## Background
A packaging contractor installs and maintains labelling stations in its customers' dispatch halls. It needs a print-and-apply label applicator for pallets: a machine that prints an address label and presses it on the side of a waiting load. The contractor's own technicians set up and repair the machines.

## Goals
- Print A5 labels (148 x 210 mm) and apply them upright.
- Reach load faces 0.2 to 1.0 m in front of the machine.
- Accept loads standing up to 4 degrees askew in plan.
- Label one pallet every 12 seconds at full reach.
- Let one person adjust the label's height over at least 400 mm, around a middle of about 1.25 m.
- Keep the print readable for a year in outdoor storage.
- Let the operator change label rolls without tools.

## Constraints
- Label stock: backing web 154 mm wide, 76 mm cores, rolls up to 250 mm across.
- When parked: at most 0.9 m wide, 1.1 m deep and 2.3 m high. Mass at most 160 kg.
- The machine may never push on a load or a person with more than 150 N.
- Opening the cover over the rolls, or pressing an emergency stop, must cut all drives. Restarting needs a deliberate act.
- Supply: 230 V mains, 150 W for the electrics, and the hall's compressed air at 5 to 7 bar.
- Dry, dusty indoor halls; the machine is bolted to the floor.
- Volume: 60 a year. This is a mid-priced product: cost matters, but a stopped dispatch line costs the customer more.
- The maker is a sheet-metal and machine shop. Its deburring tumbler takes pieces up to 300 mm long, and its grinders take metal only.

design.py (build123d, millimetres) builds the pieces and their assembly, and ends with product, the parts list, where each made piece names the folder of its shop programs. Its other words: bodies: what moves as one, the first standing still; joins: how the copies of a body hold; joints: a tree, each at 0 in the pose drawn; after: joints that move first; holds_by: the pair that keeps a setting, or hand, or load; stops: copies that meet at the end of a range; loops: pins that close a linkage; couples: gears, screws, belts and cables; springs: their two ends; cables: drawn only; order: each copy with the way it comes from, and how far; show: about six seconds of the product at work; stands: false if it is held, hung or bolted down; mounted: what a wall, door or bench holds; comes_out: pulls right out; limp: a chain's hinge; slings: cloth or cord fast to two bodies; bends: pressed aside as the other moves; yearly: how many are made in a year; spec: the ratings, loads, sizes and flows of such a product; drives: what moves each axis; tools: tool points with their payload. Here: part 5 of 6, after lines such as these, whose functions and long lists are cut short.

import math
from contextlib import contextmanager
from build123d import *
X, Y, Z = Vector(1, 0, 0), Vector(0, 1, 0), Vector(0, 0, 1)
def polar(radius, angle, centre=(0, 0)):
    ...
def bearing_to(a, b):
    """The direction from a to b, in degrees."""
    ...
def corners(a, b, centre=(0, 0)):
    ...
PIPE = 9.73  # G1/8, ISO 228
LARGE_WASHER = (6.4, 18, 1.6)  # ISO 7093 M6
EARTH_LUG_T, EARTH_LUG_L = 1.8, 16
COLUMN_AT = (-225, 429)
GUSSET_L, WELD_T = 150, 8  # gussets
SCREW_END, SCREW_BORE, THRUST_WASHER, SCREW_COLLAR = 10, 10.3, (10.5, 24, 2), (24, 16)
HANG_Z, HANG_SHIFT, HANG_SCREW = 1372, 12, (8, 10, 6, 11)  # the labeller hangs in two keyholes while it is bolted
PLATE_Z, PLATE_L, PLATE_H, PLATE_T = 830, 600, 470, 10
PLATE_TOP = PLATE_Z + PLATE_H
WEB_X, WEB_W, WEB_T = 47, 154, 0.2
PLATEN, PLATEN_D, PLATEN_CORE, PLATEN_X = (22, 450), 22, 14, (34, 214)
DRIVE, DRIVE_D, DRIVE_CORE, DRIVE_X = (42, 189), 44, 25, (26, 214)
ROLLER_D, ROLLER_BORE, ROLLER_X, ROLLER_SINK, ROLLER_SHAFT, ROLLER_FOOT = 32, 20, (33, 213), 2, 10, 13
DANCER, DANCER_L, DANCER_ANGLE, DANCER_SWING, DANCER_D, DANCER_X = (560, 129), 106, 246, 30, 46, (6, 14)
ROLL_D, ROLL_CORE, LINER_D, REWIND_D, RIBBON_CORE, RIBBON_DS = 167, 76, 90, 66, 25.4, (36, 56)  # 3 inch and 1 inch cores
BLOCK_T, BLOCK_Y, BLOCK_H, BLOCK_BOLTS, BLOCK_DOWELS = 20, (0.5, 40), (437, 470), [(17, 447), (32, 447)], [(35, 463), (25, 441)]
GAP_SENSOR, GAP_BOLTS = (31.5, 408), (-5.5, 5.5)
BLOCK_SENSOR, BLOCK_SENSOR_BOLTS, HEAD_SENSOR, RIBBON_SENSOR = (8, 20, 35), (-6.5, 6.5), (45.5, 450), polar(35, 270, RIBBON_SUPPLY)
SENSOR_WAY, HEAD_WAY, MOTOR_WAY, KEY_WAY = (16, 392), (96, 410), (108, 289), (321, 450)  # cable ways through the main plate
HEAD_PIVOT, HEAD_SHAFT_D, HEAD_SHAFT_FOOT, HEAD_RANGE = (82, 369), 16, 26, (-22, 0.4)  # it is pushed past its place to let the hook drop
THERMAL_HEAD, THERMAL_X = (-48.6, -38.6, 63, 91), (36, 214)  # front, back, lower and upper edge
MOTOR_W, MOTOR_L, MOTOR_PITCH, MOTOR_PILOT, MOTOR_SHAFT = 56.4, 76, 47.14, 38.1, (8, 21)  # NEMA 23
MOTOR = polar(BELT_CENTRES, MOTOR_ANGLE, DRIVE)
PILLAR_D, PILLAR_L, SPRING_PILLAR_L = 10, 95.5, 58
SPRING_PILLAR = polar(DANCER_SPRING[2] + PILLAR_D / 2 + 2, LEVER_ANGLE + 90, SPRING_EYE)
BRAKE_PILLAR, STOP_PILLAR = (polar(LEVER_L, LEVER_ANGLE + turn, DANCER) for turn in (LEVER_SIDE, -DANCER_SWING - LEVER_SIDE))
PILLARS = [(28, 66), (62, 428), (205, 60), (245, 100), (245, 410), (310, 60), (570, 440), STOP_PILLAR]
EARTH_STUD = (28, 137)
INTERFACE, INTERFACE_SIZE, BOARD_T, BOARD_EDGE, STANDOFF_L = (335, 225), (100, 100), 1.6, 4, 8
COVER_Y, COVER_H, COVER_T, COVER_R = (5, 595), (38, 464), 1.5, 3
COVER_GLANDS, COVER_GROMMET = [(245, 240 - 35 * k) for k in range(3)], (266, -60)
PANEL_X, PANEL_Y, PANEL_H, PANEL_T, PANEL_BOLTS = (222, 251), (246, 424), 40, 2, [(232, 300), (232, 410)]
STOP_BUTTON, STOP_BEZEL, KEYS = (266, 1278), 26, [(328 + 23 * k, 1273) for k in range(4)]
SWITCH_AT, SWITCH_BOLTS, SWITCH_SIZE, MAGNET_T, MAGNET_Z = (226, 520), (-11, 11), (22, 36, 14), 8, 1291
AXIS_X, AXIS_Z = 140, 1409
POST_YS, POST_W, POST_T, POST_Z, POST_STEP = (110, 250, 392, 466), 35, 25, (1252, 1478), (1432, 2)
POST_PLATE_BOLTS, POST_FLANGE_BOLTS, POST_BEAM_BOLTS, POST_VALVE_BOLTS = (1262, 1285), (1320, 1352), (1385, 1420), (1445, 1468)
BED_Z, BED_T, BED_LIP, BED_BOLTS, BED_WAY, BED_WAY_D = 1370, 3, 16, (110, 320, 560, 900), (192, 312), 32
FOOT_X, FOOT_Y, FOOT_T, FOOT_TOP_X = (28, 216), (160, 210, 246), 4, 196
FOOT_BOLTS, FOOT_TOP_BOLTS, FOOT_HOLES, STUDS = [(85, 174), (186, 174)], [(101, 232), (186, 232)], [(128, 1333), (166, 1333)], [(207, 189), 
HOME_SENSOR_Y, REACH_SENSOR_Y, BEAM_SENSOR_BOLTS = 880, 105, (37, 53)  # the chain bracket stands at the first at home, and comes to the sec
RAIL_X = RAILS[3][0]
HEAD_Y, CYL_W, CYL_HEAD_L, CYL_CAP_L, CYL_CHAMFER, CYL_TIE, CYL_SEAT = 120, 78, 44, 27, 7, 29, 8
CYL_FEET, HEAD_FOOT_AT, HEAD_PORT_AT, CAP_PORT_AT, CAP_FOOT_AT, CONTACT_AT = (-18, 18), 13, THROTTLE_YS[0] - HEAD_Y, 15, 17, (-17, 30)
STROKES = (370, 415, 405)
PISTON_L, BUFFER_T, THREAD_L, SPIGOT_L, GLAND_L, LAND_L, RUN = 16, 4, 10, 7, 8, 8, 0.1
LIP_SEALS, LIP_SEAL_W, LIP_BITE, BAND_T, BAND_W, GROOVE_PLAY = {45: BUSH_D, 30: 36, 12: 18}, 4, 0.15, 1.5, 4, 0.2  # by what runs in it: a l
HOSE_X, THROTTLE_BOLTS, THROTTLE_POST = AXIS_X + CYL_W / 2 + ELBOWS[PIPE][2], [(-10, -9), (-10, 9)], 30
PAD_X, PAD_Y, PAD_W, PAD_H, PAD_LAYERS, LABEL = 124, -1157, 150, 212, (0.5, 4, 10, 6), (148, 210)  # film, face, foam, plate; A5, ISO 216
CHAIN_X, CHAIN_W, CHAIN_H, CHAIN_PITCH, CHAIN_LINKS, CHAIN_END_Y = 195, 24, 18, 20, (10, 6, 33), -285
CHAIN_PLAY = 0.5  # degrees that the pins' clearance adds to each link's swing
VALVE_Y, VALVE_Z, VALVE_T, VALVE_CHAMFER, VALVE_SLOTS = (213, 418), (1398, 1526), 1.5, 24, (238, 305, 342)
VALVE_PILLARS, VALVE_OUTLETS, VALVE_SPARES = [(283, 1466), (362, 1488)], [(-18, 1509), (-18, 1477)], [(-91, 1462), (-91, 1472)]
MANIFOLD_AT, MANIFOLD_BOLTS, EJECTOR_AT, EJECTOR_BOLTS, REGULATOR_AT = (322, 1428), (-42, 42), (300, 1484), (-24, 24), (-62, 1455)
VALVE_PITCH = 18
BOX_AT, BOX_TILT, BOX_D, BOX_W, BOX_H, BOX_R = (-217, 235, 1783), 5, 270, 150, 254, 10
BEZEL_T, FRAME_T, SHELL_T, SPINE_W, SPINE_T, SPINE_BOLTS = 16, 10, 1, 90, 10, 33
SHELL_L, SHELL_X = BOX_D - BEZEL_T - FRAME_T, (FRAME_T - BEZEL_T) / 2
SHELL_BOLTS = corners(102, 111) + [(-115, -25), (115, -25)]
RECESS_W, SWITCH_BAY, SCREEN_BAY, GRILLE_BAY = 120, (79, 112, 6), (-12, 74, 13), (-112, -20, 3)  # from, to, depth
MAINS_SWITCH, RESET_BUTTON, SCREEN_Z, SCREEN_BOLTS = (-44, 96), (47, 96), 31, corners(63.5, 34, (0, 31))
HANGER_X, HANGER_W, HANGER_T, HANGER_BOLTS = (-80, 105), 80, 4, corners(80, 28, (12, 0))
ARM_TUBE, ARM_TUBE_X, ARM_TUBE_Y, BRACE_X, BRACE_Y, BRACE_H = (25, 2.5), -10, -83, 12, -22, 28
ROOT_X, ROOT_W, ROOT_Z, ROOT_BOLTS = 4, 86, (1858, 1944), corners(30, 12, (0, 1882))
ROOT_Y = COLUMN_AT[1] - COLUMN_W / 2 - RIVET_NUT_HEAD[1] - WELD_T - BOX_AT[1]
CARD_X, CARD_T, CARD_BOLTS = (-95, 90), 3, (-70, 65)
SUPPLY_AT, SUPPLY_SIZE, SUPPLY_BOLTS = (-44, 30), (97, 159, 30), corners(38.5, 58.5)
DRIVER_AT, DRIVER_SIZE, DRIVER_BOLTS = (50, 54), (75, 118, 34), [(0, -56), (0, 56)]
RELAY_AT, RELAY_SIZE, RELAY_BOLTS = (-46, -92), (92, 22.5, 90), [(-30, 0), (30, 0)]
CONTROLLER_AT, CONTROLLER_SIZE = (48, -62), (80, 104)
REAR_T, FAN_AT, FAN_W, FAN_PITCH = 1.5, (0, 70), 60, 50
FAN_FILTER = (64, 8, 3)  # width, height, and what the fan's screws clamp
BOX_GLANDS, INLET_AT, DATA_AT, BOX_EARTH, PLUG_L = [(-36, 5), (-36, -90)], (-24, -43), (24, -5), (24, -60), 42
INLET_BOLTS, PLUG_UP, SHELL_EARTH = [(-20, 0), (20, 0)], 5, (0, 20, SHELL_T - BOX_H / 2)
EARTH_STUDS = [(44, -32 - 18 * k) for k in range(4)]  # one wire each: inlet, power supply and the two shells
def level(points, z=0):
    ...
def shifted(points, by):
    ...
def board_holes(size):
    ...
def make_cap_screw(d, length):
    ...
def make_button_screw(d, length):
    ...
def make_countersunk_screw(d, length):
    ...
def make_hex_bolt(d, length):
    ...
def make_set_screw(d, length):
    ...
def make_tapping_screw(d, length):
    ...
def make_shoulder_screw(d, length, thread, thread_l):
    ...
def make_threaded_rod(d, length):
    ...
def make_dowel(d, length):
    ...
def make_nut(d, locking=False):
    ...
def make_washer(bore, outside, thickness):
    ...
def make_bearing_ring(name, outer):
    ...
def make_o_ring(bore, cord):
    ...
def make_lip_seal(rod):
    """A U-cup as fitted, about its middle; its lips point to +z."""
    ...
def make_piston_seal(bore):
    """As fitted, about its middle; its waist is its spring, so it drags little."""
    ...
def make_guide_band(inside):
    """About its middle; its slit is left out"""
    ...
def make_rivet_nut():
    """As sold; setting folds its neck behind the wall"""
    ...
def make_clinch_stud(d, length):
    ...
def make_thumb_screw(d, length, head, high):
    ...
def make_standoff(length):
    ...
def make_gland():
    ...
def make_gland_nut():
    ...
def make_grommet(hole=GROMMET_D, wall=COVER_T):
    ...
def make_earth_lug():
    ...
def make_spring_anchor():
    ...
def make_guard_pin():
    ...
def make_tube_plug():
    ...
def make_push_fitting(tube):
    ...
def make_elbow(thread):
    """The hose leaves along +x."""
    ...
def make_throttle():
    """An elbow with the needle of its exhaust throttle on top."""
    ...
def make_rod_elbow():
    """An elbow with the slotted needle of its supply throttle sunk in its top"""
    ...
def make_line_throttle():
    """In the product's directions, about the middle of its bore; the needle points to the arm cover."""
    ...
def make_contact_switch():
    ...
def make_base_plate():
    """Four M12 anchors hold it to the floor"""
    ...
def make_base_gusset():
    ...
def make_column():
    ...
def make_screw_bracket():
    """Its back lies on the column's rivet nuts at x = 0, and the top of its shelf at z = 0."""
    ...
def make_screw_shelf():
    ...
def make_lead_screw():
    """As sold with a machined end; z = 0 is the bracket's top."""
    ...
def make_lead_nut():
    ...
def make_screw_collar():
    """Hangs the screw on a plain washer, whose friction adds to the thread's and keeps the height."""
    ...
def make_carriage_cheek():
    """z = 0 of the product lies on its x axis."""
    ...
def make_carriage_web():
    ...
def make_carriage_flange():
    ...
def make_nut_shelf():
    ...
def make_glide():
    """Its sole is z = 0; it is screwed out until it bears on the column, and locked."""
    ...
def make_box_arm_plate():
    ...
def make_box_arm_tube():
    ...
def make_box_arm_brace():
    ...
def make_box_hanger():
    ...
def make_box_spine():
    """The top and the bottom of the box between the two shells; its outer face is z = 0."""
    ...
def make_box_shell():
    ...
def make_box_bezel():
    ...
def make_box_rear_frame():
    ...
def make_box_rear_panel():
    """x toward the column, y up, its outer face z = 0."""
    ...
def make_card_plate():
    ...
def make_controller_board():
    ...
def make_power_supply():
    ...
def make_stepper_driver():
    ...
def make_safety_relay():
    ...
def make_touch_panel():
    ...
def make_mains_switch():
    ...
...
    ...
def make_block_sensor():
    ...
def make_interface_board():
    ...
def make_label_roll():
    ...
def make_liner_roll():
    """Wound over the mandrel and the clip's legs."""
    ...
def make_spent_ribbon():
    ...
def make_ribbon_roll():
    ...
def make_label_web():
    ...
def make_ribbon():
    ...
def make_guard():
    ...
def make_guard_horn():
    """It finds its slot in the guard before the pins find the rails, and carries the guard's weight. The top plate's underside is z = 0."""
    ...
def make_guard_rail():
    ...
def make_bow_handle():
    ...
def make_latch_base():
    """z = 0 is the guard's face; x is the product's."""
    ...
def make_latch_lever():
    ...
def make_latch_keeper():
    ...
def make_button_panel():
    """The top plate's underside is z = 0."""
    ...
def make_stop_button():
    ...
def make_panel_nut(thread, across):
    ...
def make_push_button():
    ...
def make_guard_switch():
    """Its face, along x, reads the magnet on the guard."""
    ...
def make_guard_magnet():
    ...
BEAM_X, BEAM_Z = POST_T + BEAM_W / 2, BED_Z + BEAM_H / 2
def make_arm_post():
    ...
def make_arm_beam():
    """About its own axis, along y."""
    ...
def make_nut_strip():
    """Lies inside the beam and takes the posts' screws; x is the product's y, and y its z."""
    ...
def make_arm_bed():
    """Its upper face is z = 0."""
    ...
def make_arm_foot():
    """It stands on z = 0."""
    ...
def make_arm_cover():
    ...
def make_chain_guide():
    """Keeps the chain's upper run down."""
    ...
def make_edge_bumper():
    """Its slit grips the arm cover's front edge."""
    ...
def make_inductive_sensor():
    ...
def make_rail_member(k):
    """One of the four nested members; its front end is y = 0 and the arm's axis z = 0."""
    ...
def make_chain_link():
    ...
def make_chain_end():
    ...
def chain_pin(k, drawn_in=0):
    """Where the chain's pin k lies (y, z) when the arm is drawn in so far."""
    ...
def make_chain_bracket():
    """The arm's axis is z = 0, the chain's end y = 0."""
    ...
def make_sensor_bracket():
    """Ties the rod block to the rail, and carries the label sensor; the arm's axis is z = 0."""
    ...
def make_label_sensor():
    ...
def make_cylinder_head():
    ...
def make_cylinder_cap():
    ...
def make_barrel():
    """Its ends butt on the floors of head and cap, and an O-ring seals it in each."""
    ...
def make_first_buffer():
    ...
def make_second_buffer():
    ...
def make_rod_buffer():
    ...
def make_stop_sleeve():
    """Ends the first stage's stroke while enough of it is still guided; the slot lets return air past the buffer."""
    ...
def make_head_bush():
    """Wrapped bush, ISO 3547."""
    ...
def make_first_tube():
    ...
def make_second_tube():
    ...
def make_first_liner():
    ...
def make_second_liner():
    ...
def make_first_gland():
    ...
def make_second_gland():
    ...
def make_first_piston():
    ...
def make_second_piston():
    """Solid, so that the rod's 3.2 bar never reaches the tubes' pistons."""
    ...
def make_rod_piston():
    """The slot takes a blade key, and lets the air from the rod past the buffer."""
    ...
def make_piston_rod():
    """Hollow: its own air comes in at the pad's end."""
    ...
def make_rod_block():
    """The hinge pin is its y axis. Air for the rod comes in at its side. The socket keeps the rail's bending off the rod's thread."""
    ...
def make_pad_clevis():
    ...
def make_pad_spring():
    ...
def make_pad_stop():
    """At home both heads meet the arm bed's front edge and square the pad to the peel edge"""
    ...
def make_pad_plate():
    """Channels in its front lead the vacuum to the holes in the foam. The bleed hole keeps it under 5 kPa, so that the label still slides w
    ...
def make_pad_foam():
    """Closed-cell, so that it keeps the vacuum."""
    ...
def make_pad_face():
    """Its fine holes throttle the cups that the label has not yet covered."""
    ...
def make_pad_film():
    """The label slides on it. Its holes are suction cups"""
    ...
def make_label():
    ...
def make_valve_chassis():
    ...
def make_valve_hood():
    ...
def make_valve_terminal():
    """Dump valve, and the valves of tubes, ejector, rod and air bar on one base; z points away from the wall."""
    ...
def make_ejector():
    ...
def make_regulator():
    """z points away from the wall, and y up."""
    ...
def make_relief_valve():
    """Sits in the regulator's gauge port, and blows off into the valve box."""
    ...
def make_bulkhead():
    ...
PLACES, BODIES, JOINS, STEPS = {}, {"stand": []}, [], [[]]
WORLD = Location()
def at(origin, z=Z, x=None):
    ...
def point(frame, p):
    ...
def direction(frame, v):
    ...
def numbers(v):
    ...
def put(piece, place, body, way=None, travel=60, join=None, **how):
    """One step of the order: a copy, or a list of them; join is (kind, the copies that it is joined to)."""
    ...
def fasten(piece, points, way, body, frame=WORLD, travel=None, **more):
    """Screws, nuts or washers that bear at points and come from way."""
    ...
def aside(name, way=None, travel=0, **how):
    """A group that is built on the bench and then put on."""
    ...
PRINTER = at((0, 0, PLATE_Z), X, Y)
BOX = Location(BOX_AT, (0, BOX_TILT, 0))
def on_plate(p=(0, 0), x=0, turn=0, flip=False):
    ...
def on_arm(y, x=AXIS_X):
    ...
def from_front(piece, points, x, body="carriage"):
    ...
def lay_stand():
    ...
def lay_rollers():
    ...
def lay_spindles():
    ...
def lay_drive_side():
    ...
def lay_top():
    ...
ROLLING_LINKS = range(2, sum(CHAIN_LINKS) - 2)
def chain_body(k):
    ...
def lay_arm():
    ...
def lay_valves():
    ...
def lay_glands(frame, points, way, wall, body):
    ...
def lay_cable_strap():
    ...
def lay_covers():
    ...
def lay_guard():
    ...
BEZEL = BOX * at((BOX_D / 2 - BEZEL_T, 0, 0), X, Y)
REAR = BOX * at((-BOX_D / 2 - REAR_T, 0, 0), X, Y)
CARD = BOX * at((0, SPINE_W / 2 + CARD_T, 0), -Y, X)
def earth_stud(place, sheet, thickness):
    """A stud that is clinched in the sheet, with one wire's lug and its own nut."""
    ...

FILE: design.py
def lay_control_box():
    top, root_y = BOX_H / 2, BOX_AT[1] + ROOT_Y + WELD_T
    with aside("box arm", -Y, 40):
        hanger = put("Box hanger", BOX * Location((0, 0, top)), "stand")
        tube = put("Box arm tube", BOX * at((ARM_TUBE_X, ARM_TUBE_Y, top + HANGER_T + ARM_TUBE[0] / 2), Y), "stand", Z, join=("weld", hanger))
        root = put("Box arm plate", at((COLUMN_AT[0] + ROOT_X, root_y, 0), -Y, X), "stand", Y, join=("weld", tube))
        put("Box arm brace", BOX * at((BRACE_X, 0, top + HANGER_T), X, Y), "stand", Z, join=("weld", hanger, root))
    fasten("Hex bolt M8x30", [(COLUMN_AT[0] + ROOT_X + x, root_y - WELD_T, z) for x, z in ROOT_BOLTS], -Y, "stand")
    put("Tube plug", PLACES["Box arm tube"][0], "stand", -Y, 20, join=("press", tube))
    bx, by, bz = (direction(BOX, v) for v in (X, Y, Z))
    ends = corners(SPINE_BOLTS, top - SPINE_T / 2)
    with aside("control box", -bz, 40):
        put("Card plate", CARD, "stand")
        for piece, p, bolts, screw in (("Power supply", SUPPLY_AT, SUPPLY_BOLTS, "M3x5"), ("Safety relay", RELAY_AT, RELAY_BOLTS, "M3x6")):
            put(piece, CARD * Location((*p, CARD_T)), "stand", -by)
            fasten(f"Button screw {screw}", level(shifted(bolts, p)), -Z, "stand", CARD)
        put("Stepper driver", CARD * Location((*DRIVER_AT, CARD_T)), "stand", -by)
        fasten("Button screw M3x8", level(shifted(DRIVER_BOLTS, DRIVER_AT), CARD_T + 4), Z, "stand", CARD)
        holes = shifted(board_holes(CONTROLLER_SIZE), CONTROLLER_AT)
        fasten("Standoff", level(holes, CARD_T), Z, "stand", CARD)
        put("Controller board", CARD * Location((*CONTROLLER_AT, CARD_T + STANDOFF_L)), "stand", -by)
        fasten("Button screw M3x6", level(holes, CARD_T + STANDOFF_L + BOARD_T), Z, "stand", CARD)
        put("Box spine", [BOX * at((SHELL_X, 0, side * top), side * Z, X) for side in (1, -1)], "stand", -by, 110)
        fasten("Button screw M3x8", [(x, side * (top - SPINE_T / 2), 0) for x in CARD_BOLTS for side in (-1, 1)], -Z, "stand", CARD)
        with aside("bezel", bx, 50):
            bezel = put("Box bezel", BEZEL, "stand")
            put("Touch panel", BEZEL * Location((0, SCREEN_Z, 0)), "stand", path=[numbers(-bx * 3), numbers(-bx * 40)])
            fasten("Tapping screw 2.9x9.5", level(SCREEN_BOLTS, -2), -Z, "stand", BEZEL)
            put("Mains switch", BEZEL * Location((*MAINS_SWITCH, BEZEL_T - SWITCH_BAY[2])), "stand", bx, 30, join=("snap", bezel))
            fasten("Reset button", level([RESET_BUTTON], BEZEL_T - SWITCH_BAY[2]), Z, "stand", BEZEL, travel=35)
            fasten("Reset button nut", level([RESET_BUTTON], BEZEL_T - SWITCH_BAY[2] - 3), -Z, "stand", BEZEL, travel=32)
        fasten("Button screw M3x25", level(ends, BEZEL_T), Z, "stand", BEZEL)
        put("Box rear frame", BOX * at((FRAME_T - BOX_D / 2, 0, 0), -X, -Y), "stand", -bx, 50)
        with aside("rear panel", -bx, 50):
            panel = put("Box rear panel", REAR, "stand")
            for p in EARTH_STUDS:
                earth_stud(REAR * Location((*p, REAR_T), (0, 0, 180)), panel, REAR_T)
            earth_stud(REAR * at((*BOX_EARTH, 0), -Z, -X), panel, REAR_T)
            put("Fan", REAR * Location((*FAN_AT, REAR_T)), "stand", bx)
            put("Fan filter", REAR * at((*FAN_AT, 0), -Z, -X), "stand", -bx, 20)  # the fan blows inward through it, and the louvres let the air out
            fasten("Button screw M4x10", level(corners(FAN_PITCH / 2, FAN_PITCH / 2, FAN_AT), -FAN_FILTER[2]), -Z, "stand", REAR)
            lay_glands(REAR, level(BOX_GLANDS), -Z, REAR_T, "stand")
            inlet = put("Mains inlet", REAR * at((*INLET_AT, 0), -Z, -X), "stand", -bx, 35)
            inlet_bolts = shifted(INLET_BOLTS, INLET_AT)
            fasten("Countersunk screw M3x8", level(inlet_bolts, -3), -Z, "stand", REAR)
            fasten("Nut M3", level(inlet_bolts, REAR_T), Z, "stand", REAR)
            fasten("Data socket", level([DATA_AT]), -Z, "stand", REAR, travel=35)
            fasten("Data socket nut", level([DATA_AT], REAR_T), Z, "stand", REAR, travel=30)
        fasten("Button screw M3x20", level(ends), -Z, "stand", REAR)
        for side in (1, -1):
            shell = BOX * at((SHELL_X, -side * BOX_W / 2, 0), Z, side * X)
            with aside(f"shell {side}", -side * by, 45):
                earth_stud(shell * Location(SHELL_EARTH, (0, 0, 90 + 90 * side)), put("Box shell", shell, "stand"), SHELL_T)
            fasten("Tapping screw 2.9x9.5", [(x, 0, z) for x, z in SHELL_BOLTS], -Y, "stand", shell)
    fasten("Hex bolt M6x12", level(HANGER_BOLTS, top + HANGER_T), Z, "stand", BOX)
    put("Mains plug", PLACES["Mains inlet"][0] * Location((0, PLUG_UP, 0)), "stand", -bx, 20, join=("press", inlet))  # its contacts' springs hold it


lay_stand()
with aside("labeller", path=[[0, HANG_SHIFT, 0], [120, 0, 0]]):
    plate = put("Main plate", on_plate(), "carriage")
    put("Guard pin", [on_plate(p, -PLATE_T) for p in GUARD_PINS], "carriage", X, join=("press", plate))
    put("Dowel 4x16", [on_plate(p, 1 - PLATE_T) for p in BLOCK_DOWELS], "carriage", X, join=("press", plate))
    put("Cover pillar", [on_plate(p, -PLATE_T - PILLAR_L) for p in PILLARS], "carriage", -X)
    put("Spring pillar", on_plate(SPRING_PILLAR, -PLATE_T, flip=True), "carriage", -X)
    put("Brake pillar", on_plate(BRAKE_PILLAR, -PLATE_T, flip=True), "carriage", -X)
    from_front("Button screw M5x20", PILLARS + [SPRING_PILLAR, BRAKE_PILLAR], 0)
    lay_rollers()
    lay_drive_side()
    lay_spindles()
    lay_top()
    lay_cable_strap()
    lay_arm()
    lay_valves()
fasten("Cap screw M8x35", [(POST_T, y, z) for y in POST_YS[2:] for z in POST_FLANGE_BOLTS], X, "carriage", travel=260)
lay_control_box()
lay_covers()
put("Label web", on_plate(), "carriage", in_place="threaded")
put("Ribbon", on_plate(), "carriage", in_place="threaded")
lay_guard()
put("Label", on_arm(PAD_Y, PAD_X), "pad", -Y)


def copies(name, shape):
    return [place * shape for place in PLACES[name]]


if __name__ == "__main__":
    assembly = Compound(children=[
        *copies("Base plate", make_base_plate()),  # Base plate
        *copies("Column", make_column()),  # Column
        *copies("Base gusset", make_base_gusset()),  # Base gusset
        *copies("Carriage cheek", make_carriage_cheek()),  # Carriage cheek
        *copies("Carriage web", make_carriage_web()),  # Carriage web
        *copies("Nut shelf", make_nut_shelf()),  # Nut shelf
        *copies("Carriage flange", make_carriage_flange()),  # Carriage flange
        *copies("Screw bracket", make_screw_bracket()),  # Screw bracket
        *copies("Screw shelf", make_screw_shelf()),  # Screw shelf
        *copies("Screw collar", make_screw_collar()),  # Screw collar
        *copies("Main plate", make_main_plate()),  # Main plate
        *copies("Cover pillar", make_cover_pillar()),  # Cover pillar
        *copies("Spring pillar", make_spring_pillar()),  # Spring pillar
        *copies("Brake pillar", make_brake_pillar()),  # Brake pillar
        *copies("Spindle housing", make_spindle_housing()),  # Spindle housing
        *copies("Bearing spacer", make_bearing_spacer()),  # Bearing spacer
        *copies("Spindle shaft", make_spindle_shaft()),  # Spindle shaft
        *copies("Dancer shaft", make_dancer_shaft()),  # Dancer shaft
        *copies("Bearing flange", make_bearing_flange()),  # Bearing flange
        *copies("Drive shaft", make_drive_shaft()),  # Drive shaft
        *copies("Drive rubber", make_drive_rubber()),  # Drive rubber
        *copies("Platen block", make_platen_block()),  # Platen block
        *copies("Air bar", make_air_bar()),  # Air bar
        *copies("Peel bar", make_peel_bar()),  # Peel bar
        *copies("Platen shaft", make_platen_shaft()),  # Platen shaft
        *copies("Platen rubber", make_platen_rubber()),  # Platen rubber
        *copies("Cross bar", make_cross_bar()),  # Cross bar
        *copies("Tie rod", make_tie_rod()),  # Tie rod
        *copies("Web guide", make_web_guide()),  # Web guide
        *copies("Nip shaft", make_nip_shaft()),  # Nip shaft
        *copies("Nip knob", make_nip_knob()),  # Nip knob
        *copies("Frame shaft", make_frame_shaft()),  # Frame shaft
        *copies("Nip roller", make_guide_roller()),  # Nip roller
        *copies("Web collar", make_web_collar()),  # Web collar
        *copies("Guide roller", make_guide_roller()),  # Guide roller
        *copies("Guide shaft", make_guide_shaft()),  # Guide shaft
        *copies("Head shaft", make_head_shaft()),  # Head shaft
        *copies("Head carrier", make_head_carrier()),  # Head carrier
        *copies("Head spring", make_head_spring()),  # Head spring
        *copies("Head cheek", make_head_cheek()),  # Head cheek
        *copies("Head bar", make_head_bar()),  # Head bar
        *copies("Ribbon bar", make_ribbon_bar()),  # Ribbon bar
        *copies("Side bar", make_side_bar()),  # Side bar
        *copies("Hook spacer", make_hook_spacer()),  # Hook spacer
        *copies("Head hook", make_head_hook()),  # Head hook
        *copies("Hook spring", make_hook_spring()),  # Hook spring
        *copies("Driver pulley", make_driver_pulley()),  # Driver pulley
        *copies("Short spacer", make_short_spacer()),  # Short spacer
        *copies("Brake drum", make_brake_drum()),  # Brake drum
        *copies("Clutch plate", make_clutch_plate()),  # Clutch plate
        *copies("Clutch felt", make_clutch_felt()),  # Clutch felt
        *copies("Clutch pulley", make_clutch_pulley()),  # Clutch pulley
        *copies("Clutch spring", make_clutch_spring()),  # Clutch spring
        *copies("Ribbon spring", make_ribbon_spring()),  # Ribbon spring
        *copies("Ribbon vane", make_ribbon_vane()),  # Ribbon vane
        *copies("Long spacer", make_long_spacer()),  # Long spacer
        *copies("Brake lever", make_brake_lever()),  # Brake lever
        *copies("Dancer spring", make_dancer_spring()),  # Dancer spring
        *copies("Interface board", make_interface_board()),  # Interface board
        *copies("Dancer arm", make_dancer_arm()),  # Dancer arm
        *copies("Dancer pin", make_dancer_pin()),  # Dancer pin
        *copies("Dancer roller", make_dancer_roller()),  # Dancer roller
        *copies("Label mandrel", make_label_mandrel()),  # Label mandrel
        *copies("Roll flange", make_roll_flange()),  # Roll flange
        *copies("Roll clamp", make_roll_clamp()),  # Roll clamp
        *copies("Rewind mandrel", make_rewind_mandrel()),  # Rewind mandrel
        *copies("Rewind blade", make_rewind_blade()),  # Rewind blade
        *copies("Liner clip", make_liner_clip()),  # Liner clip
        *copies("Ribbon mandrel", make_ribbon_mandrel()),  # Ribbon mandrel
        *copies("Ribbon flange", make_ribbon_flange()),  # Ribbon flange
        *copies("Core leaf", make_core_leaf()),  # Core leaf
        *copies("Top plate", make_top_plate()),  # Top plate
        *copies("Button panel", make_button_panel()),  # Button panel
        *copies("Guard horn", make_guard_horn()),  # Guard horn
        *copies("Arm post", make_arm_post()),  # Arm post
        *copies("Arm foot", make_arm_foot()),  # Arm foot
        *copies("Cable strap", make_cable_strap()),  # Cable strap
        *copies("Arm beam", make_arm_beam()),  # Arm beam
        *copies("Nut strip", make_nut_strip()),  # Nut strip
        *copies("Arm bed", make_arm_bed()),  # Arm bed
        *copies("Sensor bracket", make_sensor_bracket()),  # Sensor bracket
        *copies("Chain bracket", make_chain_bracket()),  # Chain bracket
        *copies("Piston rod", make_piston_rod()),  # Piston rod
        *copies("Rod piston", make_rod_piston()),  # Rod piston
        *copies("Second gland", make_second_gland()),  # Second gland
        *copies("Second liner", make_second_liner()),  # Second liner
        *copies("Second tube", make_second_tube()),  # Second tube
        *copies("Second piston", make_second_piston()),  # Second piston
        *copies("First gland", make_first_gland()),  # First gland
        *copies("First liner", make_first_liner()),  # First liner
        *copies("First tube", make_first_tube()),  # First tube
        *copies("First piston", make_first_piston()),  # First piston
        *copies("Stop sleeve", make_stop_sleeve()),  # Stop sleeve
        *copies("Barrel", make_barrel()),  # Barrel
        *copies("Cylinder head", make_cylinder_head()),  # Cylinder head
        *copies("Cylinder cap", make_cylinder_cap()),  # Cylinder cap
        *copies("First buffer", make_first_buffer()),  # First buffer
        *copies("Second buffer", make_second_buffer()),  # Second buffer
        *copies("Rod buffer", make_rod_buffer()),  # Rod buffer
        *copies("Rod block", make_rod_block()),  # Rod block
        *copies("Pad spring", make_pad_spring()),  # Pad spring
        *copies("Pad plate", make_pad_plate()),  # Pad plate
        *copies("Pad foam", make_pad_foam()),  # Pad foam
        *copies("Pad face", make_pad_face()),  # Pad face
        *copies("Pad film", make_pad_film()),  # Pad film
        *copies("Pad clevis", make_pad_clevis()),  # Pad clevis
        *copies("Arm cover", make_arm_cover()),  # Arm cover
        *copies("Chain guide", make_chain_guide()),  # Chain guide
        *copies("Valve chassis", make_valve_chassis()),  # Valve chassis
        *copies("Valve hood", make_valve_hood()),  # Valve hood
        *copies("Box hanger", make_box_hanger()),  # Box hanger
        *copies("Box arm tube", make_box_arm_tube()),  # Box arm tube
        *copies("Box arm plate", make_box_arm_plate()),  # Box arm plate
        *copies("Box arm brace", make_box_arm_brace()),  # Box arm brace
        *copies("Card plate", make_card_plate()),  # Card plate
        *copies("Controller board", make_controller_board()),  # Controller board
        *copies("Box spine", make_box_spine()),  # Box spine
        *copies("Box bezel", make_box_bezel()),  # Box bezel
        *copies("Box rear frame", make_box_rear_frame()),  # Box rear frame
        *copies("Box rear panel", make_box_rear_panel()),  # Box rear panel
        *copies("Box shell", make_box_shell()),  # Box shell
        *copies("Belt cover", make_belt_cover()),  # Belt cover
        *copies("Rear cover", make_rear_cover()),  # Rear cover
        *copies("Guard", make_guard()),  # Guard
        *copies("Guard rail", make_guard_rail()),  # Guard rail
        *copies("Rivet nut", make_rivet_nut()),  # Rivet nut
        *copies("Glide", make_glide()),  # Glide
        *copies("Lead nut", make_lead_nut()),  # Lead nut
        *copies("Lead screw", make_lead_screw()),  # Lead screw
        *copies("Thrust washer", make_washer(*THRUST_WASHER)),  # Thrust washer
        *copies("Motor", make_motor()),  # Motor
        *copies("Motor shaft", make_motor_shaft()),  # Motor shaft
        *copies("Motor pulley", make_motor_pulley()),  # Motor pulley
        *copies("Bearing 6001 inner", make_bearing_ring("6001", outer=False)),  # Bearing 6001 inner
        *copies("Bearing 6001 outer", make_bearing_ring("6001", outer=True)),  # Bearing 6001 outer
        *copies("Bearing 6900 inner", make_bearing_ring("6900", outer=False)),  # Bearing 6900 inner
        *copies("Bearing 6900 outer", make_bearing_ring("6900", outer=True)),  # Bearing 6900 outer
        *copies("Bearing 688 inner", make_bearing_ring("688", outer=False)),  # Bearing 688 inner
        *copies("Bearing 688 outer", make_bearing_ring("688", outer=True)),  # Bearing 688 outer
        *copies("Air bar fitting", make_push_fitting(4)),  # Air bar fitting
        *copies("Gap sensor", make_gap_sensor()),  # Gap sensor
        *copies("Head sensor", make_block_sensor()),  # Head sensor
        *copies("Ribbon sensor", make_block_sensor()),  # Ribbon sensor
        *copies("Thermal head", make_thermal_head()),  # Thermal head
        *copies("Head screw", make_shoulder_screw(5, 20, 4, 6)),  # Head screw
        *copies("Large washer", make_washer(*LARGE_WASHER)),  # Large washer
        *copies("Hook knob", make_hook_knob()),  # Hook knob
        *copies("Hook screw", make_shoulder_screw(6, 10, 5, 6)),  # Hook screw
        *copies("Hang screw", make_shoulder_screw(*HANG_SCREW)),  # Hang screw
        *copies("Roller pulley", make_roller_pulley()),  # Roller pulley
        *copies("Timing belt", make_timing_belt()),  # Timing belt
        *copies("Spring anchor", make_spring_anchor()),  # Spring anchor
        *copies("Liner belt", make_liner_belt()),  # Liner belt
        *copies("Ribbon belt", make_ribbon_belt()),  # Ribbon belt
        *copies("Brake cord", make_brake_cord()),  # Brake cord
        *copies("Standoff", make_standoff(STANDOFF_L)),  # Standoff
        *copies("Earth lug", make_earth_lug()),  # Earth lug
        *copies("Label roll", make_label_roll()),  # Label roll
        *copies("Roll screw", make_thumb_screw(6, 12, 24, 5)),  # Roll screw
        *copies("Liner roll", make_liner_roll()),  # Liner roll
        *copies("Spent ribbon", make_spent_ribbon()),  # Spent ribbon
        *copies("Ribbon roll", make_ribbon_roll()),  # Ribbon roll
        *copies("Stop button", make_stop_button()),  # Stop button
        *copies("Stop button nut", make_panel_nut(16, 19)),  # Stop button nut
        *copies("Push button", make_push_button()),  # Push button
        *copies("Push button nut", make_panel_nut(7, 10)),  # Push button nut
        *copies("Guard switch", make_guard_switch()),  # Guard switch
        *copies("Guard magnet", make_guard_magnet()),  # Guard magnet
        *copies("Guard pin", make_guard_pin()),  # Guard pin
        *copies("Gland", make_gland()),  # Gland
        *copies("Gland nut", make_gland_nut()),  # Gland nut
        *copies("Grommet", make_grommet()),  # Grommet
        *copies("Rail fixed member", make_rail_member(0)),  # Rail fixed member
        *copies("Rail first member", make_rail_member(1)),  # Rail first member
        *copies("Rail second member", make_rail_member(2)),  # Rail second member
        *copies("Rail inner member", make_rail_member(3)),  # Rail inner member
        *copies("Bed grommet", make_grommet(BED_WAY_D, BED_T)),  # Bed grommet
        *copies("Label sensor", make_label_sensor()),  # Label sensor
        *copies("Home sensor", make_inductive_sensor()),  # Home sensor
        *copies("Reach sensor", make_inductive_sensor()),  # Reach sensor
        *copies("Head bush", make_head_bush()),  # Head bush
        *copies("Lip seal 45", make_lip_seal(45)),  # Lip seal 45
        *copies("Lip seal 30", make_lip_seal(30)),  # Lip seal 30
        *copies("Lip seal 12", make_lip_seal(12)),  # Lip seal 12
        *copies("Piston seal 50", make_piston_seal(50)),  # Piston seal 50
        *copies("Piston seal 35", make_piston_seal(35)),  # Piston seal 35
        *copies("Piston seal 20", make_piston_seal(20)),  # Piston seal 20
        *copies("Piston band 50", make_guide_band(50 - 2 * BAND_T - RUN)),  # Piston band 50
        *copies("Piston band 35", make_guide_band(35 - 2 * BAND_T - RUN)),  # Piston band 35
        *copies("Piston band 20", make_guide_band(20 - 2 * BAND_T - RUN)),  # Piston band 20
        *copies("Gland band 30", make_guide_band(30 + RUN)),  # Gland band 30
        *copies("Gland band 12", make_guide_band(12 + RUN)),  # Gland band 12
        *copies("Throttle", make_throttle()),  # Throttle
        *copies("Line throttle", make_line_throttle()),  # Line throttle
        *copies("Contact switch", make_contact_switch()),  # Contact switch
        *copies("Throttle post", make_standoff(THROTTLE_POST)),  # Throttle post
        *copies("Cap elbow", make_elbow(PIPE)),  # Cap elbow
        *copies("Rod elbow", make_rod_elbow()),  # Rod elbow
        *copies("Chain end", make_chain_end()),  # Chain end
        *copies("Chain link", make_chain_link()),  # Chain link
        *copies("Pad fitting", make_push_fitting(6)),  # Pad fitting
        *copies("Pad stop", make_pad_stop()),  # Pad stop
        *copies("Edge bumper", make_edge_bumper()),  # Edge bumper
        *copies("Regulator", make_regulator()),  # Regulator
        *copies("Relief valve", make_relief_valve()),  # Relief valve
        *copies("Valve terminal", make_valve_terminal()),  # Valve terminal
        *copies("Ejector", make_ejector()),  # Ejector
        *copies("Bulkhead", make_bulkhead()),  # Bulkhead
        *copies("Bulkhead nut", make_panel_nut(14, 17)),  # Bulkhead nut
        *copies("Tube plug", make_tube_plug()),  # Tube plug
        *copies("Power supply", make_power_supply()),  # Power supply
        *copies("Safety relay", make_safety_relay()),  # Safety relay
        *copies("Stepper driver", make_stepper_driver()),  # Stepper driver
        *copies("Touch panel", make_touch_panel()),  # Touch panel
        *copies("Mains switch", make_mains_switch()),  # Mains switch
        *copies("Reset button", make_reset_button()),  # Reset button
        *copies("Reset button nut", make_panel_nut(16, 19)),  # Reset button nut
        *copies("Fan", make_fan()),  # Fan
        *copies("Fan filter", make_fan_filter()),  # Fan filter
        *copies("Mains inlet", make_mains_inlet()),  # Mains inlet
        *copies("Data socket", make_data_socket()),  # Data socket
        *copies("Data socket nut", make_panel_nut(22, 27)),  # Data socket nut
        *copies("Mains plug", make_mains_plug()),  # Mains plug
        *copies("Label web", make_label_web()),  # Label web
        *copies("Ribbon", make_ribbon()),  # Ribbon
        *copies("Latch base", make_latch_base()),  # Latch base
        *copies("Latch lever", make_latch_lever()),  # Latch lever
        *copies("Bow handle", make_bow_handle()),  # Bow handle
        *copies("Latch keeper", make_latch_keeper()),  # Latch keeper
        *copies("Label", make_label()),  # Label
        *copies("Button screw M3x4", make_button_screw(3, 4)),  # Button screw M3x4
        *copies("Button screw M3x5", make_button_screw(3, 5)),  # Button screw M3x5
        *copies("Button screw M3x6", make_button_screw(3, 6)),  # Button screw M3x6
        *copies("Button screw M3x8", make_button_screw(3, 8)),  # Button screw M3x8
        *copies("Button screw M3x10", make_button_screw(3, 10)),  # Button screw M3x10
        *copies("Button screw M3x16", make_button_screw(3, 16)),  # Button screw M3x16
        *copies("Button screw M3x18", make_button_screw(3, 18)),  # Button screw M3x18
        *copies("Button screw M3x20", make_button_screw(3, 20)),  # Button screw M3x20
        *copies("Button screw M3x25", make_button_screw(3, 25)),  # Button screw M3x25
        *copies("Button screw M4x6", make_button_screw(4, 6)),  # Button screw M4x6
        *copies("Button screw M4x8", make_button_screw(4, 8)),  # Button screw M4x8
        *copies("Button screw M4x10", make_button_screw(4, 10)),  # Button screw M4x10
        *copies("Button screw M4x12", make_button_screw(4, 12)),  # Button screw M4x12
        *copies("Button screw M4x16", make_button_screw(4, 16)),  # Button screw M4x16
        *copies("Button screw M4x20", make_button_screw(4, 20)),  # Button screw M4x20
        *copies("Button screw M5x10", make_button_screw(5, 10)),  # Button screw M5x10
        *copies("Button screw M5x16", make_button_screw(5, 16)),  # Button screw M5x16
        *copies("Button screw M5x20", make_button_screw(5, 20)),  # Button screw M5x20
        *copies("Button screw M6x10", make_button_screw(6, 10)),  # Button screw M6x10
        *copies("Button screw M6x12", make_button_screw(6, 12)),  # Button screw M6x12
        *copies("Button screw M6x20", make_button_screw(6, 20)),  # Button screw M6x20
        *copies("Cap screw M3x16", make_cap_screw(3, 16)),  # Cap screw M3x16
        *copies("Cap screw M3x20", make_cap_screw(3, 20)),  # Cap screw M3x20
        *copies("Cap screw M4x8", make_cap_screw(4, 8)),  # Cap screw M4x8
        *copies("Cap screw M4x14", make_cap_screw(4, 14)),  # Cap screw M4x14
        *copies("Cap screw M5x14", make_cap_screw(5, 14)),  # Cap screw M5x14
        *copies("Cap screw M5x16", make_cap_screw(5, 16)),  # Cap screw M5x16
        *copies("Cap screw M6x16", make_cap_screw(6, 16)),  # Cap screw M6x16
        *copies("Cap screw M6x20", make_cap_screw(6, 20)),  # Cap screw M6x20
        *copies("Cap screw M6x22", make_cap_screw(6, 22)),  # Cap screw M6x22
        *copies("Cap screw M6x30", make_cap_screw(6, 30)),  # Cap screw M6x30
        *copies("Cap screw M8x30", make_cap_screw(8, 30)),  # Cap screw M8x30
        *copies("Cap screw M8x35", make_cap_screw(8, 35)),  # Cap screw M8x35
        *copies("Clinch stud M5x10", make_clinch_stud(5, 10)),  # Clinch stud M5x10
        *copies("Countersunk screw M3x8", make_countersunk_screw(3, 8)),  # Countersunk screw M3x8
        *copies("Countersunk screw M3x30", make_countersunk_screw(3, 30)),  # Countersunk screw M3x30
        *copies("Countersunk screw M4x12", make_countersunk_screw(4, 12)),  # Countersunk screw M4x12
        *copies("Dowel 3x14", make_dowel(3, 14)),  # Dowel 3x14
        *copies("Dowel 4x16", make_dowel(4, 16)),  # Dowel 4x16
        *copies("Dowel 4x24", make_dowel(4, 24)),  # Dowel 4x24
        *copies("Dowel 5x16", make_dowel(5, 16)),  # Dowel 5x16
        *copies("Dowel 5x20", make_dowel(5, 20)),  # Dowel 5x20
        *copies("Dowel 5x35", make_dowel(5, 35)),  # Dowel 5x35
        *copies("Dowel 6x20", make_dowel(6, 20)),  # Dowel 6x20
        *copies("Dowel 6x45", make_dowel(6, 45)),  # Dowel 6x45
        *copies("Hex bolt M6x10", make_hex_bolt(6, 10)),  # Hex bolt M6x10
        *copies("Hex bolt M6x12", make_hex_bolt(6, 12)),  # Hex bolt M6x12
        *copies("Hex bolt M8x25", make_hex_bolt(8, 25)),  # Hex bolt M8x25
        *copies("Hex bolt M8x30", make_hex_bolt(8, 30)),  # Hex bolt M8x30
        *copies("Lock nut M3", make_nut(3, locking=True)),  # Lock nut M3
        *copies("Lock nut M6", make_nut(6, locking=True)),  # Lock nut M6
        *copies("Lock nut M10", make_nut(10, locking=True)),  # Lock nut M10
        *copies("Nut M3", make_nut(3)),  # Nut M3
        *copies("Nut M4", make_nut(4)),  # Nut M4
        *copies("Nut M5", make_nut(5)),  # Nut M5
        *copies("Nut M6", make_nut(6)),  # Nut M6
        *copies("Nut M8", make_nut(8)),  # Nut M8
        *copies("O ring 17x2", make_o_ring(17, 2)),  # O ring 17x2
        *copies("O ring 22x2", make_o_ring(22, 2)),  # O ring 22x2
        *copies("O ring 32x2", make_o_ring(32, 2)),  # O ring 32x2
        *copies("O ring 37x2", make_o_ring(37, 2)),  # O ring 37x2
        *copies("O ring 53x2", make_o_ring(53, 2)),  # O ring 53x2
        *copies("Set screw M4x4", make_set_screw(4, 4)),  # Set screw M4x4
        *copies("Set screw M4x6", make_set_screw(4, 6)),  # Set screw M4x6
        *copies("Set screw M4x8", make_set_screw(4, 8)),  # Set screw M4x8
        *copies("Set screw M5x6", make_set_screw(5, 6)),  # Set screw M5x6
        *copies("Set screw M5x8", make_set_screw(5, 8)),  # Set screw M5x8
        *copies("Set screw M5x20", make_set_screw(5, 20)),  # Set screw M5x20
        *copies("Set screw M5x25", make_set_screw(5, 25)),  # Set screw M5x25
        *copies("Tapping screw 2.9x9.5", make_tapping_screw(2.9, 9.5)),  # Tapping screw 2.9x9.5
        *copies("Threaded rod M6x67", make_threaded_rod(6, 67)),  # Threaded rod M6x67
        *copies("Threaded rod M6x562", make_threaded_rod(6, 562)),  # Threaded rod M6x562
    ])


def hinge_on_plate(name, p, on="carriage", moves=None, **more):
    return {"name": name, "type": "hinge", "on": on, "moves": moves or name, "at": numbers(point(PRINTER, (*p, WEB_X + WEB_W / 2))), "axis": [1, 0, 0], **more}

def slide_on_arm(name, on, travel, x=AXIS_X, **more):
    return {"name": name, "type": "slide", "on": on, "moves": name, "at": [x, HEAD_Y, AXIS_Z], "axis": [0, 1, 0], "range": [0, travel], **more}


def reach(share):
    """The arm drawn in by this share of its stroke."""
    return {"stage 1": share * STROKES[0], "stage 2": share * STROKES[1], "first rail": share * STROKES[0], "second rail": share * STROKES[1]}


def chain_bend(k, drawn_in):
    """How far the chain is bent at pin k."""
    a, b, c = (chain_pin(i, drawn_in) for i in (k - 1, k, k + 1))
    return (bearing_to(a, b) - bearing_to(b, c) + 180) % 360 - 180


def chain_range(k):
    """What link k can swing from where it lies; the first rests on the bed, and can't bend back."""
    back = CHAIN_PLAY if k > ROLLING_LINKS[0] else 0
    return [round(limit - chain_bend(k, 0), 1) for limit in (-back, 180 / CHAIN_LINKS[1] + CHAIN_PLAY)]


def stroke(start, end, seconds, steps=60):
    """The arm runs from one share of its stroke to another, and the energy chain rolls with it."""
    moves = []
    for share in (start + (end - start) * (i + 1) / steps for i in range(steps)):
        links = {chain_body(k): round(chain_bend(k, share * sum(STROKES)) - chain_bend(k, 0), 3) for k in ROLLING_LINKS[:-1]}
        moves.append({"move": {**reach(share), **links}, "seconds": seconds / steps, "steady": True})
    return moves


def feed(length):
    """Everything that the web turns while this length of it passes. It runs forward only, so a label's first 17 mm are its blank margin."""
    turn = lambda d: round(360 * length / (math.pi * d), 1)
    return {"web drive": turn(DRIVE_D), "platen": turn(PLATEN_D), "nip roller": -turn(ROLLER_D), "entry roller": -turn(ROLLER_D), "upper guide": turn(ROLLER_D), "lower guide": -turn(ROLLER_D),
            "dancer roller": -turn(DANCER_D), "label spindle": turn(ROLL_D), "ribbon supply": -turn(RIBBON_DS[1])}


def air_force(bar, bore, inside, pulling=False):
    """N of a stage, less the drag of its two lip seals."""
    return round(bar / 10 * math.pi / 4 * (bore ** 2 - pulling * inside ** 2) - SEAL_DRAG * (bore + inside))


def air_stage(joint, by, bore, inside, bar):
    """It goes out at its own pressure and comes back at the line's. The tubes go out against one throttle, so each runs as fast as its front area is small; the rod's supply throttle is set to match."""
    forces = air_force(bar, bore, inside), air_force(LINE_BAR, bore, inside, pulling=True)
    return {"joint": joint, "by": by, "rated": min(forces), "peak": max(forces), "speed": round(OUT_FLOW / (math.pi / 4 * (bore ** 2 - inside ** 2)), -1)}


# The tubes go out on 0.6 bar from the cap: 104 and 48 N. The rod goes out on the line's 3.2 bar, which comes through its own bore and never meets the tubes' pistons: 96 N.
# The front chambers are too large to hold the rod back, so the throttle in its elbow meters the air that drives it out.
# The rod's own valve throttles its return, and the throttle in the cap's hose that of the tubes: 230, 470 and 400 mm/s. The reach sensor only times the stroke.
# The contact switch sits between the pistons and the head's throttle. There the air holds 1.9 bar or more while a stage runs out, and falls under 1.2 bar when the pad stands; that turns the arm back.
TUBE_BAR, LINE_BAR, SEAL_DRAG, OUT_FLOW = 0.6, 3.2, 0.15, 112000  # N a mm of diameter; mm3 a second


def cable(d, finish, *runs):
    """Runs (body, frame, points) one after the other; each corner is rounded as far as its legs allow."""
    bodies, path = zip(*[(body, point(frame, p)) for body, frame, points in runs for p in points])
    legs = [b - a for a, b in zip(path, path[1:])]
    turns = [0] + [math.tan(math.radians(a.get_angle(b)) / 2) for a, b in zip(legs, legs[1:])] + [0]
    room = [leg.length / (a + b + 1e-9) for leg, a, b in zip(legs, turns, turns[1:])]
    through = []
    for k, (body, corner) in enumerate(zip(bodies, path)):
        near = max(k - 1, 0), min(k, len(legs) - 1)
        reach = turns[k] * min(room[near[0]], room[near[1]], 60 + 10 * d)
        for side, way in zip((-1, 1), (legs[i].normalized() for i in near)):
            p = corner + way * side * reach
            if not through or math.dist(tuple(p), through[-1][1]) > 1:
                through.append([body, numbers(p), numbers(way)])
    return {"d": d, "finish": finish, "through": through}


def in_box(*points):
    return "stand", CARD, points


def in_printer(*points):
    return "carriage", PRINTER, points


def on_carriage(*points):
    return "carriage", WORLD, points


def card_point(p, depth):
    """A place on the control box's rear panel, in the card plate's coordinates."""
    return depth - BOX_D / 2 - REAR_T, p[1], SPINE_W / 2 + CARD_T - p[0]


def plug(p, high=0):
    """Above a socket of the controller board."""
    return *shifted([p], CONTROLLER_AT)[0], CARD_T + STANDOFF_L + BOARD_T + high


def socket(p, high=0):
    """Behind a socket of the interface board."""
    return INTERFACE[0] - p[0], INTERFACE[1] + p[1], -PLATE_T - STANDOFF_L - BOARD_T - high


def upright(p, high):
    """A lead that rises from a terminal on the card plate."""
    return p, (*p[:2], high)


def bundle(aside, y, size):
    """Down from the control box, and round the loop that gives the lift its slack."""
    drop = [(x + aside, y, z) for x, z in ((-369, 1480), (-346, 1280))]
    loop = [(LOOP[0] + size * x, y + 3 * k, LOOP[1] + size * z) for k, (x, z) in enumerate(((78, 20), (28, -50), (-44, -52), (-80, -4), (-42, 44), (30, 52), (116, -8)))]
    return ("stand", WORLD, drop[:1]), on_carriage(*drop[1:], *loop)


def into_cover(k):
    return [(*COVER_GLANDS[k], x) for x in (-215, -135, -98)]


def to_valve_box(k, *points):
    """Up through the cable strap's grommet, in place k of six round its middle."""
    y, x = polar(4.8 * (k < 6), 60 * k, COVER_GROMMET)
    return in_printer((y, 300 + 15 * k, x), (y, COVER_H[1] - 4, x), (y, COVER_H[1] + 4, x)), on_carriage((x, y, 1345), *points)


def in_rail(aside):
    return AXIS_Z - 1.2 * (aside + 1)


def along_arm(aside, *points):
    """Through the bed and the energy chain, so far aside of its middle, and forward inside the inner rail."""
    x, z, pins = CHAIN_X + aside, in_rail(aside), range(sum(CHAIN_LINKS) + 1)
    way, turn = (BED_WAY[0] + aside, BED_WAY[1] - 7), CHAIN_END_Y + 30 + aside
    top = chain_pin(pins[-1])[1]
    return (on_carriage((60, way[1] + aside, 1346), (*way, 1346), (*way, 1392), (x, 215, chain_pin(0)[1])), *[(chain_body(k), WORLD, [(x, *chain_pin(k))]) for k in pins],
            ("rod", WORLD, [(x, turn, top), (RAIL_X + 2, turn, top), (RAIL_X + 2, turn, z), (RAIL_X - 9, CHAIN_END_Y + 6, z), (RAIL_X - 9, CHAIN_END_Y - 40, z), *points]))


def under_arm(k, *points):
    """From a bulkhead of the valve box, behind the arm's foot and up through the bed."""
    (x, z), y, low = VALVE_OUTLETS[k], FOOT_Y[1] + 14 - 7 * k, FOOT_HOLES[0][1] - 3 * k
    return on_carriage((x, VALVE_Y[0] - 10, z), (x - 8, 182, z), (22 * k - 58, 156 + 8 * k, z - 58), (16 * k - 58, 170, 1365), (-30, y, low), (30, y, low), (120, y, low), (BED_WAY[0] - 7 * k + 3, y + 22, low), *points)


SHEATH, LEAD, EARTH, HOSE, LOOP = "black rubber", "grey plastic", "#a8c83c plastic", "#1f8fd0 plastic", (-412, 1122)
TERMINAL_V, TERMINAL_W, SHOULDER_W, DRIVER_U, DRIVER_W, PANEL_U, ROCKER_U = SUPPLY_AT[1] - 72, CARD_T + 18, CARD_T + 68, DRIVER_AT[0] - 33, CARD_T + 28, 97, 109
RESET_U, RESET_W = BOX_D / 2 - SWITCH_BAY[2] - 24, SPINE_W / 2 + CARD_T - RESET_BUTTON[0] + 8
STATIONS, COIL_END = [MANIFOLD_AT[0] + VALVE_PITCH * k for k in range(-2, 3)], MANIFOLD_AT[1] - 11
BOX_LUGS = [[card_point((x - EARTH_LUG_L - out, y), REAR_T + 2.25 + rise) for out, rise in ((0, 0), (14, 0), (14, 24))] for x, y in EARTH_STUDS]
VACUUM_LINE, ROD_LINE, LABEL_LINE = 5.5, -1, -6.5
SENSOR_SOCKETS = [(44, 34.5 - 11.5 * k) for k in range(7)]  # ribbon, gap, head, home, label, reach, contact

# Rails: 230 V 2 A by the fused inlet and the two-pole switch to the power supply; 24 V 6.5 A from it; 5 V 1 A from a step-down module on each board, and 3.3 V from that on the interface board.
# 24 V direct: controller J1, and from that board the touch panel (J4) and the fan (J6, MOSFET).
# 24 V by the safety relay: stepper driver (2.8 A a phase) and interface J1. Stop button and guard switch are in series in both of the relay's channels, so either cuts motor, head and valves.
# The relay closes again only by the reset button on its start input, and the air comes back only when a start key then has the interface board open the dump valve.
# Motor cable 4 x 0.75: driver to motor. The interface board holds the label's image, and both steps the motor and fires the head.
# Machine cable 2 x 1.5 + 10 x 0.25: 24 V, the RS-485 pair from controller J5, step, direction and enable with their 5 V to the driver, and the two stop loops, which are spliced beside interface J1 and pass the board by
# The RS-485 pair has a TVS array at the connector of each board.
# Controller J7 reads the relay. The line's start signal comes by Ethernet to the touch panel.
# Interface: J3 and J4 head supply (3.3 A) and data, J5 valve terminal (five coils by MOSFETs), J6 keys, J7 ribbon, J8 gap, J9 head, J10 home, J11 label and J12 reach sensor, J13 contact switch.
# Earth: inlet, power supply, each shell and the main plate have a wire each, to a stud of its own on the rear panel. Air, 3.2 bar: regulator to valve terminal, then to cap, head, rod, ejector and air bar.
CABLES = [
    cable(7, SHEATH, ("stand", REAR, [(INLET_AT[0], INLET_AT[1] + PLUG_UP, -PLUG_L - out) for out in (0, 27)]), ("stand", WORLD, [(-440, 222, 1660)]), *bundle(-12, 240, 0.93),
          on_carriage((-300, 320, 1050), (-350, 350, 1000), (-385, 470, 960), (-365, 600, 860)), ("stand", WORLD, [(-370, 690, 400), (-375, 720, 60), (-380, 780, 4), (-390, 900, 4)])),
    cable(5, LEAD, in_box(card_point(INLET_AT, 24), card_point(INLET_AT, 50), (-40, 40, 104), (70, 101, 95), (ROCKER_U, 101, 95))),
    cable(5, LEAD, in_box((ROCKER_U, 90, 88), (70, 90, 88), *upright((-62, TERMINAL_V, TERMINAL_W), 62)[::-1])),
    cable(3, EARTH, in_box(*BOX_LUGS[0][:2], card_point((14, EARTH_STUDS[0][1]), 44), card_point((INLET_AT[0] + 8, INLET_AT[1] - 8), 44), card_point((INLET_AT[0] + 8, INLET_AT[1] - 8), 24))),
    cable(3, EARTH, in_box(*BOX_LUGS[1], (-100, -56, 42), *upright((-73, TERMINAL_V, TERMINAL_W), 42)[::-1])),
    *[cable(3, EARTH, ("stand", BOX, [(x, side * (BOX_W / 2 - SHELL_EARTH[1]), SHELL_EARTH[2] + 2.25) for x in (SHELL_X - EARTH_LUG_L, -85)] + way), in_box(*lug[::-1]))
      for side, way, lug in ((1, [(-108, 52, -106), (-108, 20, -106)], BOX_LUGS[3]), (-1, [(-102, -50, -108), (-102, 2, -100)], BOX_LUGS[2]))],
    cable(4, LEAD, in_box(*upright((-24, TERMINAL_V, TERMINAL_W), 90), *upright((-10, RELAY_AT[1] + 7, SHOULDER_W), 90)[::-1])),
    cable(4, LEAD, in_box(*upright((-14, TERMINAL_V, TERMINAL_W), 42), plug((-25, 44), 30), plug((-25, 44)))),
    cable(4, LEAD, in_box(*upright((-10, RELAY_AT[1] - 6, SHOULDER_W), 106), *upright((DRIVER_U, 20, DRIVER_W), 70)[::-1])),
    cable(3, LEAD, in_box(*upright((-4, RELAY_AT[1], SHOULDER_W), 88), plug((20, -44), 50), plug((20, -44)))),
    cable(3, LEAD, in_box(card_point(BOX_GLANDS[1], 60), (-50, -70, 100), *upright((DRIVER_U, 82, DRIVER_W), 100)[::-1])),
    cable(4, LEAD, in_box(*upright((-86, RELAY_AT[1] + 6, SHOULDER_W), 98), (-60, -20, 70), (-20, 80, 50), (40, RESET_BUTTON[1], 50), *upright((RESET_U, RESET_BUTTON[1], RESET_W), 50)[::-1])),
    cable(3, LEAD, in_box(plug((-6, 44)), plug((-6, 44), 65), (70, 10, 77), (PANEL_U, 10, 77))),
    cable(3, LEAD, in_box(plug((18, 44)), plug((18, 44), 100), *upright((-86, RELAY_AT[1] - 8, SHOULDER_W), 112)[::-1])),
    *[cable(1.6, LEAD, in_box(plug((x, -44)), plug((x, -44), w - 13), (0, -66, w), (-127, -30, w), (-127, FAN_AT[1] - FAN_W / 2, w))) for x, w in ((-26, 47), (-23.5, 49))],
    cable(4.5, LEAD, in_box(card_point(DATA_AT, 26), card_point(DATA_AT, 41), (-95, 0, 62), (60, 62, 62), (PANEL_U, 62, 62))),
    # motor cable, machine cable and earth wire
    cable(9, SHEATH, in_box(*upright((DRIVER_U, 48, DRIVER_W), 83), *[card_point(BOX_GLANDS[0], c) for c in (50, 8, -25, -57)]), ("stand", WORLD, [(-402, 205, 1700), (-380, 220, 1610)]), *bundle(4, 228, 1),
          in_printer(*into_cover(1), (*COVER_GLANDS[1], -40), (*MOTOR_WAY, -40), (*MOTOR_WAY, -5), (*MOTOR_WAY, 32), (MOTOR[0] + MOTOR_W / 2, MOTOR[1], 32))),
    cable(9, SHEATH, in_box(*[card_point(BOX_GLANDS[1], c) for c in (60, 8, -25, -64)]), ("stand", WORLD, [(-406, 208, 1640), (-386, 218, 1590)]), *bundle(-7, 226, 0.82),
          in_printer(*into_cover(0), (*COVER_GLANDS[0], -66), socket((-32, 42), 46), socket((-32, 42)))),
    cable(4, EARTH, ("stand", REAR, [(BOX_EARTH[0] - EARTH_LUG_L, BOX_EARTH[1], -2.25), (-8, -66, -8), (-50, -66, -28), (-56, -84, -62), (-48, -122, -50)]), ("stand", WORLD, [(-376, 208, 1620)]), *bundle(5, 219, 1.07),
          in_printer(*into_cover(2), (*COVER_GLANDS[2], -30), (170, 178, -30), (90, 135, -20), (EARTH_STUD[0] + EARTH_LUG_L, EARTH_STUD[1], -PLATE_T - 2.25))),
    # head, sensors, keys and stop loops
    *[cable(4, LEAD, in_printer(socket(p), socket(p, high), (240, 300 + 3 * side, -32), (160, 366 + 3 * side, -32), *[(HEAD_WAY[0], HEAD_WAY[1] + 2.2 * side, x) for x in (-32, -5, 36, 62)]),
            ("head", PRINTER, [(49, 417, x), (HEAD_PIVOT[0] + THERMAL_HEAD[1] + 5, HEAD_PIVOT[1] + THERMAL_HEAD[2], x)]))
      for p, high, side, x in (((-45, 31), 20, 1, 112), ((-7, -43), 30, -1, 134))],
    cable(3, LEAD, in_printer(socket(SENSOR_SOCKETS[0]), socket(SENSOR_SOCKETS[0], 12), (RIBBON_SENSOR[0], 310, -28), (RIBBON_SENSOR[0], RIBBON_SENSOR[1] - BLOCK_SENSOR[0] / 2, -28))),
    cable(3, LEAD, in_printer(socket(SENSOR_SOCKETS[2]), socket(SENSOR_SOCKETS[2], 20), (235, 300, -38), (130, 385, -38), (100, 445, -34), (*HEAD_SENSOR, -34), (*HEAD_SENSOR, 0))),
    cable(3, LEAD, in_printer(socket(SENSOR_SOCKETS[1]), socket(SENSOR_SOCKETS[1], 16), (130, 345, -30), *[(SENSOR_WAY[0] + 2.5, SENSOR_WAY[1], x) for x in (-28, -5, 14)], (GAP_SENSOR[0] - 3, GAP_SENSOR[1] - 6, 22))),
    *[cable(2, LEAD, in_printer(socket((2.5 * k + 2, 43)), socket((2.5 * k + 2, 43), 12), (385, 340, -30), (375, 420, -30), *[(*polar(3.6, 30 + 50 * k, KEY_WAY), x) for x in (-30, -5, 150)],
                                (y, z - PLATE_Z, 200), (y, z - PLATE_Z, PANEL_X[1] - 18))) for k, (y, z) in enumerate(KEYS)],
    cable(4, LEAD, in_printer(socket((-20, 42)), socket((-20, 42), 22), (390, 340, -38), (378, 425, -38), *[(*polar(3, 270, KEY_WAY), x) for x in (-38, -5, 140)], (STOP_BUTTON[0], 445, 185), (STOP_BUTTON[0], 445, PANEL_X[1] - 30))),
    cable(4, LEAD, on_carriage(*[(x, STOP_BUTTON[0], STOP_BUTTON[1] + 4) for x in (PANEL_X[1] - 30, 205)], (205, 300, PLATE_TOP - 7), (205, 470, PLATE_TOP - 7), (SWITCH_AT[0], 480, PLATE_TOP - 7), (SWITCH_AT[0], SWITCH_AT[1] - SWITCH_SIZE[1] / 2, PLATE_TOP - 7))),
    # valves and the sensors on the arm
    cable(5, LEAD, in_printer(socket((-45, -11)), socket((-45, -11), 40)), *to_valve_box(6, (COVER_GROMMET[1], STATIONS[0], 1385), (COVER_GROMMET[1], STATIONS[0], COIL_END))),
    *[cable(3, LEAD, in_printer(socket(SENSOR_SOCKETS[k]), socket(SENSOR_SOCKETS[k], high)), *to_valve_box(place, (11, y, 1372), (11, y, 1454), (BEAM_X, y, 1454), (BEAM_X, end, 1454)))
      for k, high, place, y, end in ((3, 30, 1, 333, HOME_SENSOR_Y - 9), (5, 45, 2, 327, REACH_SENSOR_Y + 9))],
    cable(4, LEAD, in_printer(socket(SENSOR_SOCKETS[6]), socket(SENSOR_SOCKETS[6], 52)),
          *to_valve_box(4, (-20, 321, 1352), (BED_WAY[0], 321, 1352), (BED_WAY[0], 321, 1392), *[(x, y, AXIS_Z - CONTACT_AT[0]) for x, y in ((216, 290), (216, HEAD_Y + CONTACT_AT[1]), (AXIS_X + CYL_W / 2 + 24, HEAD_Y + CONTACT_AT[1]))])),
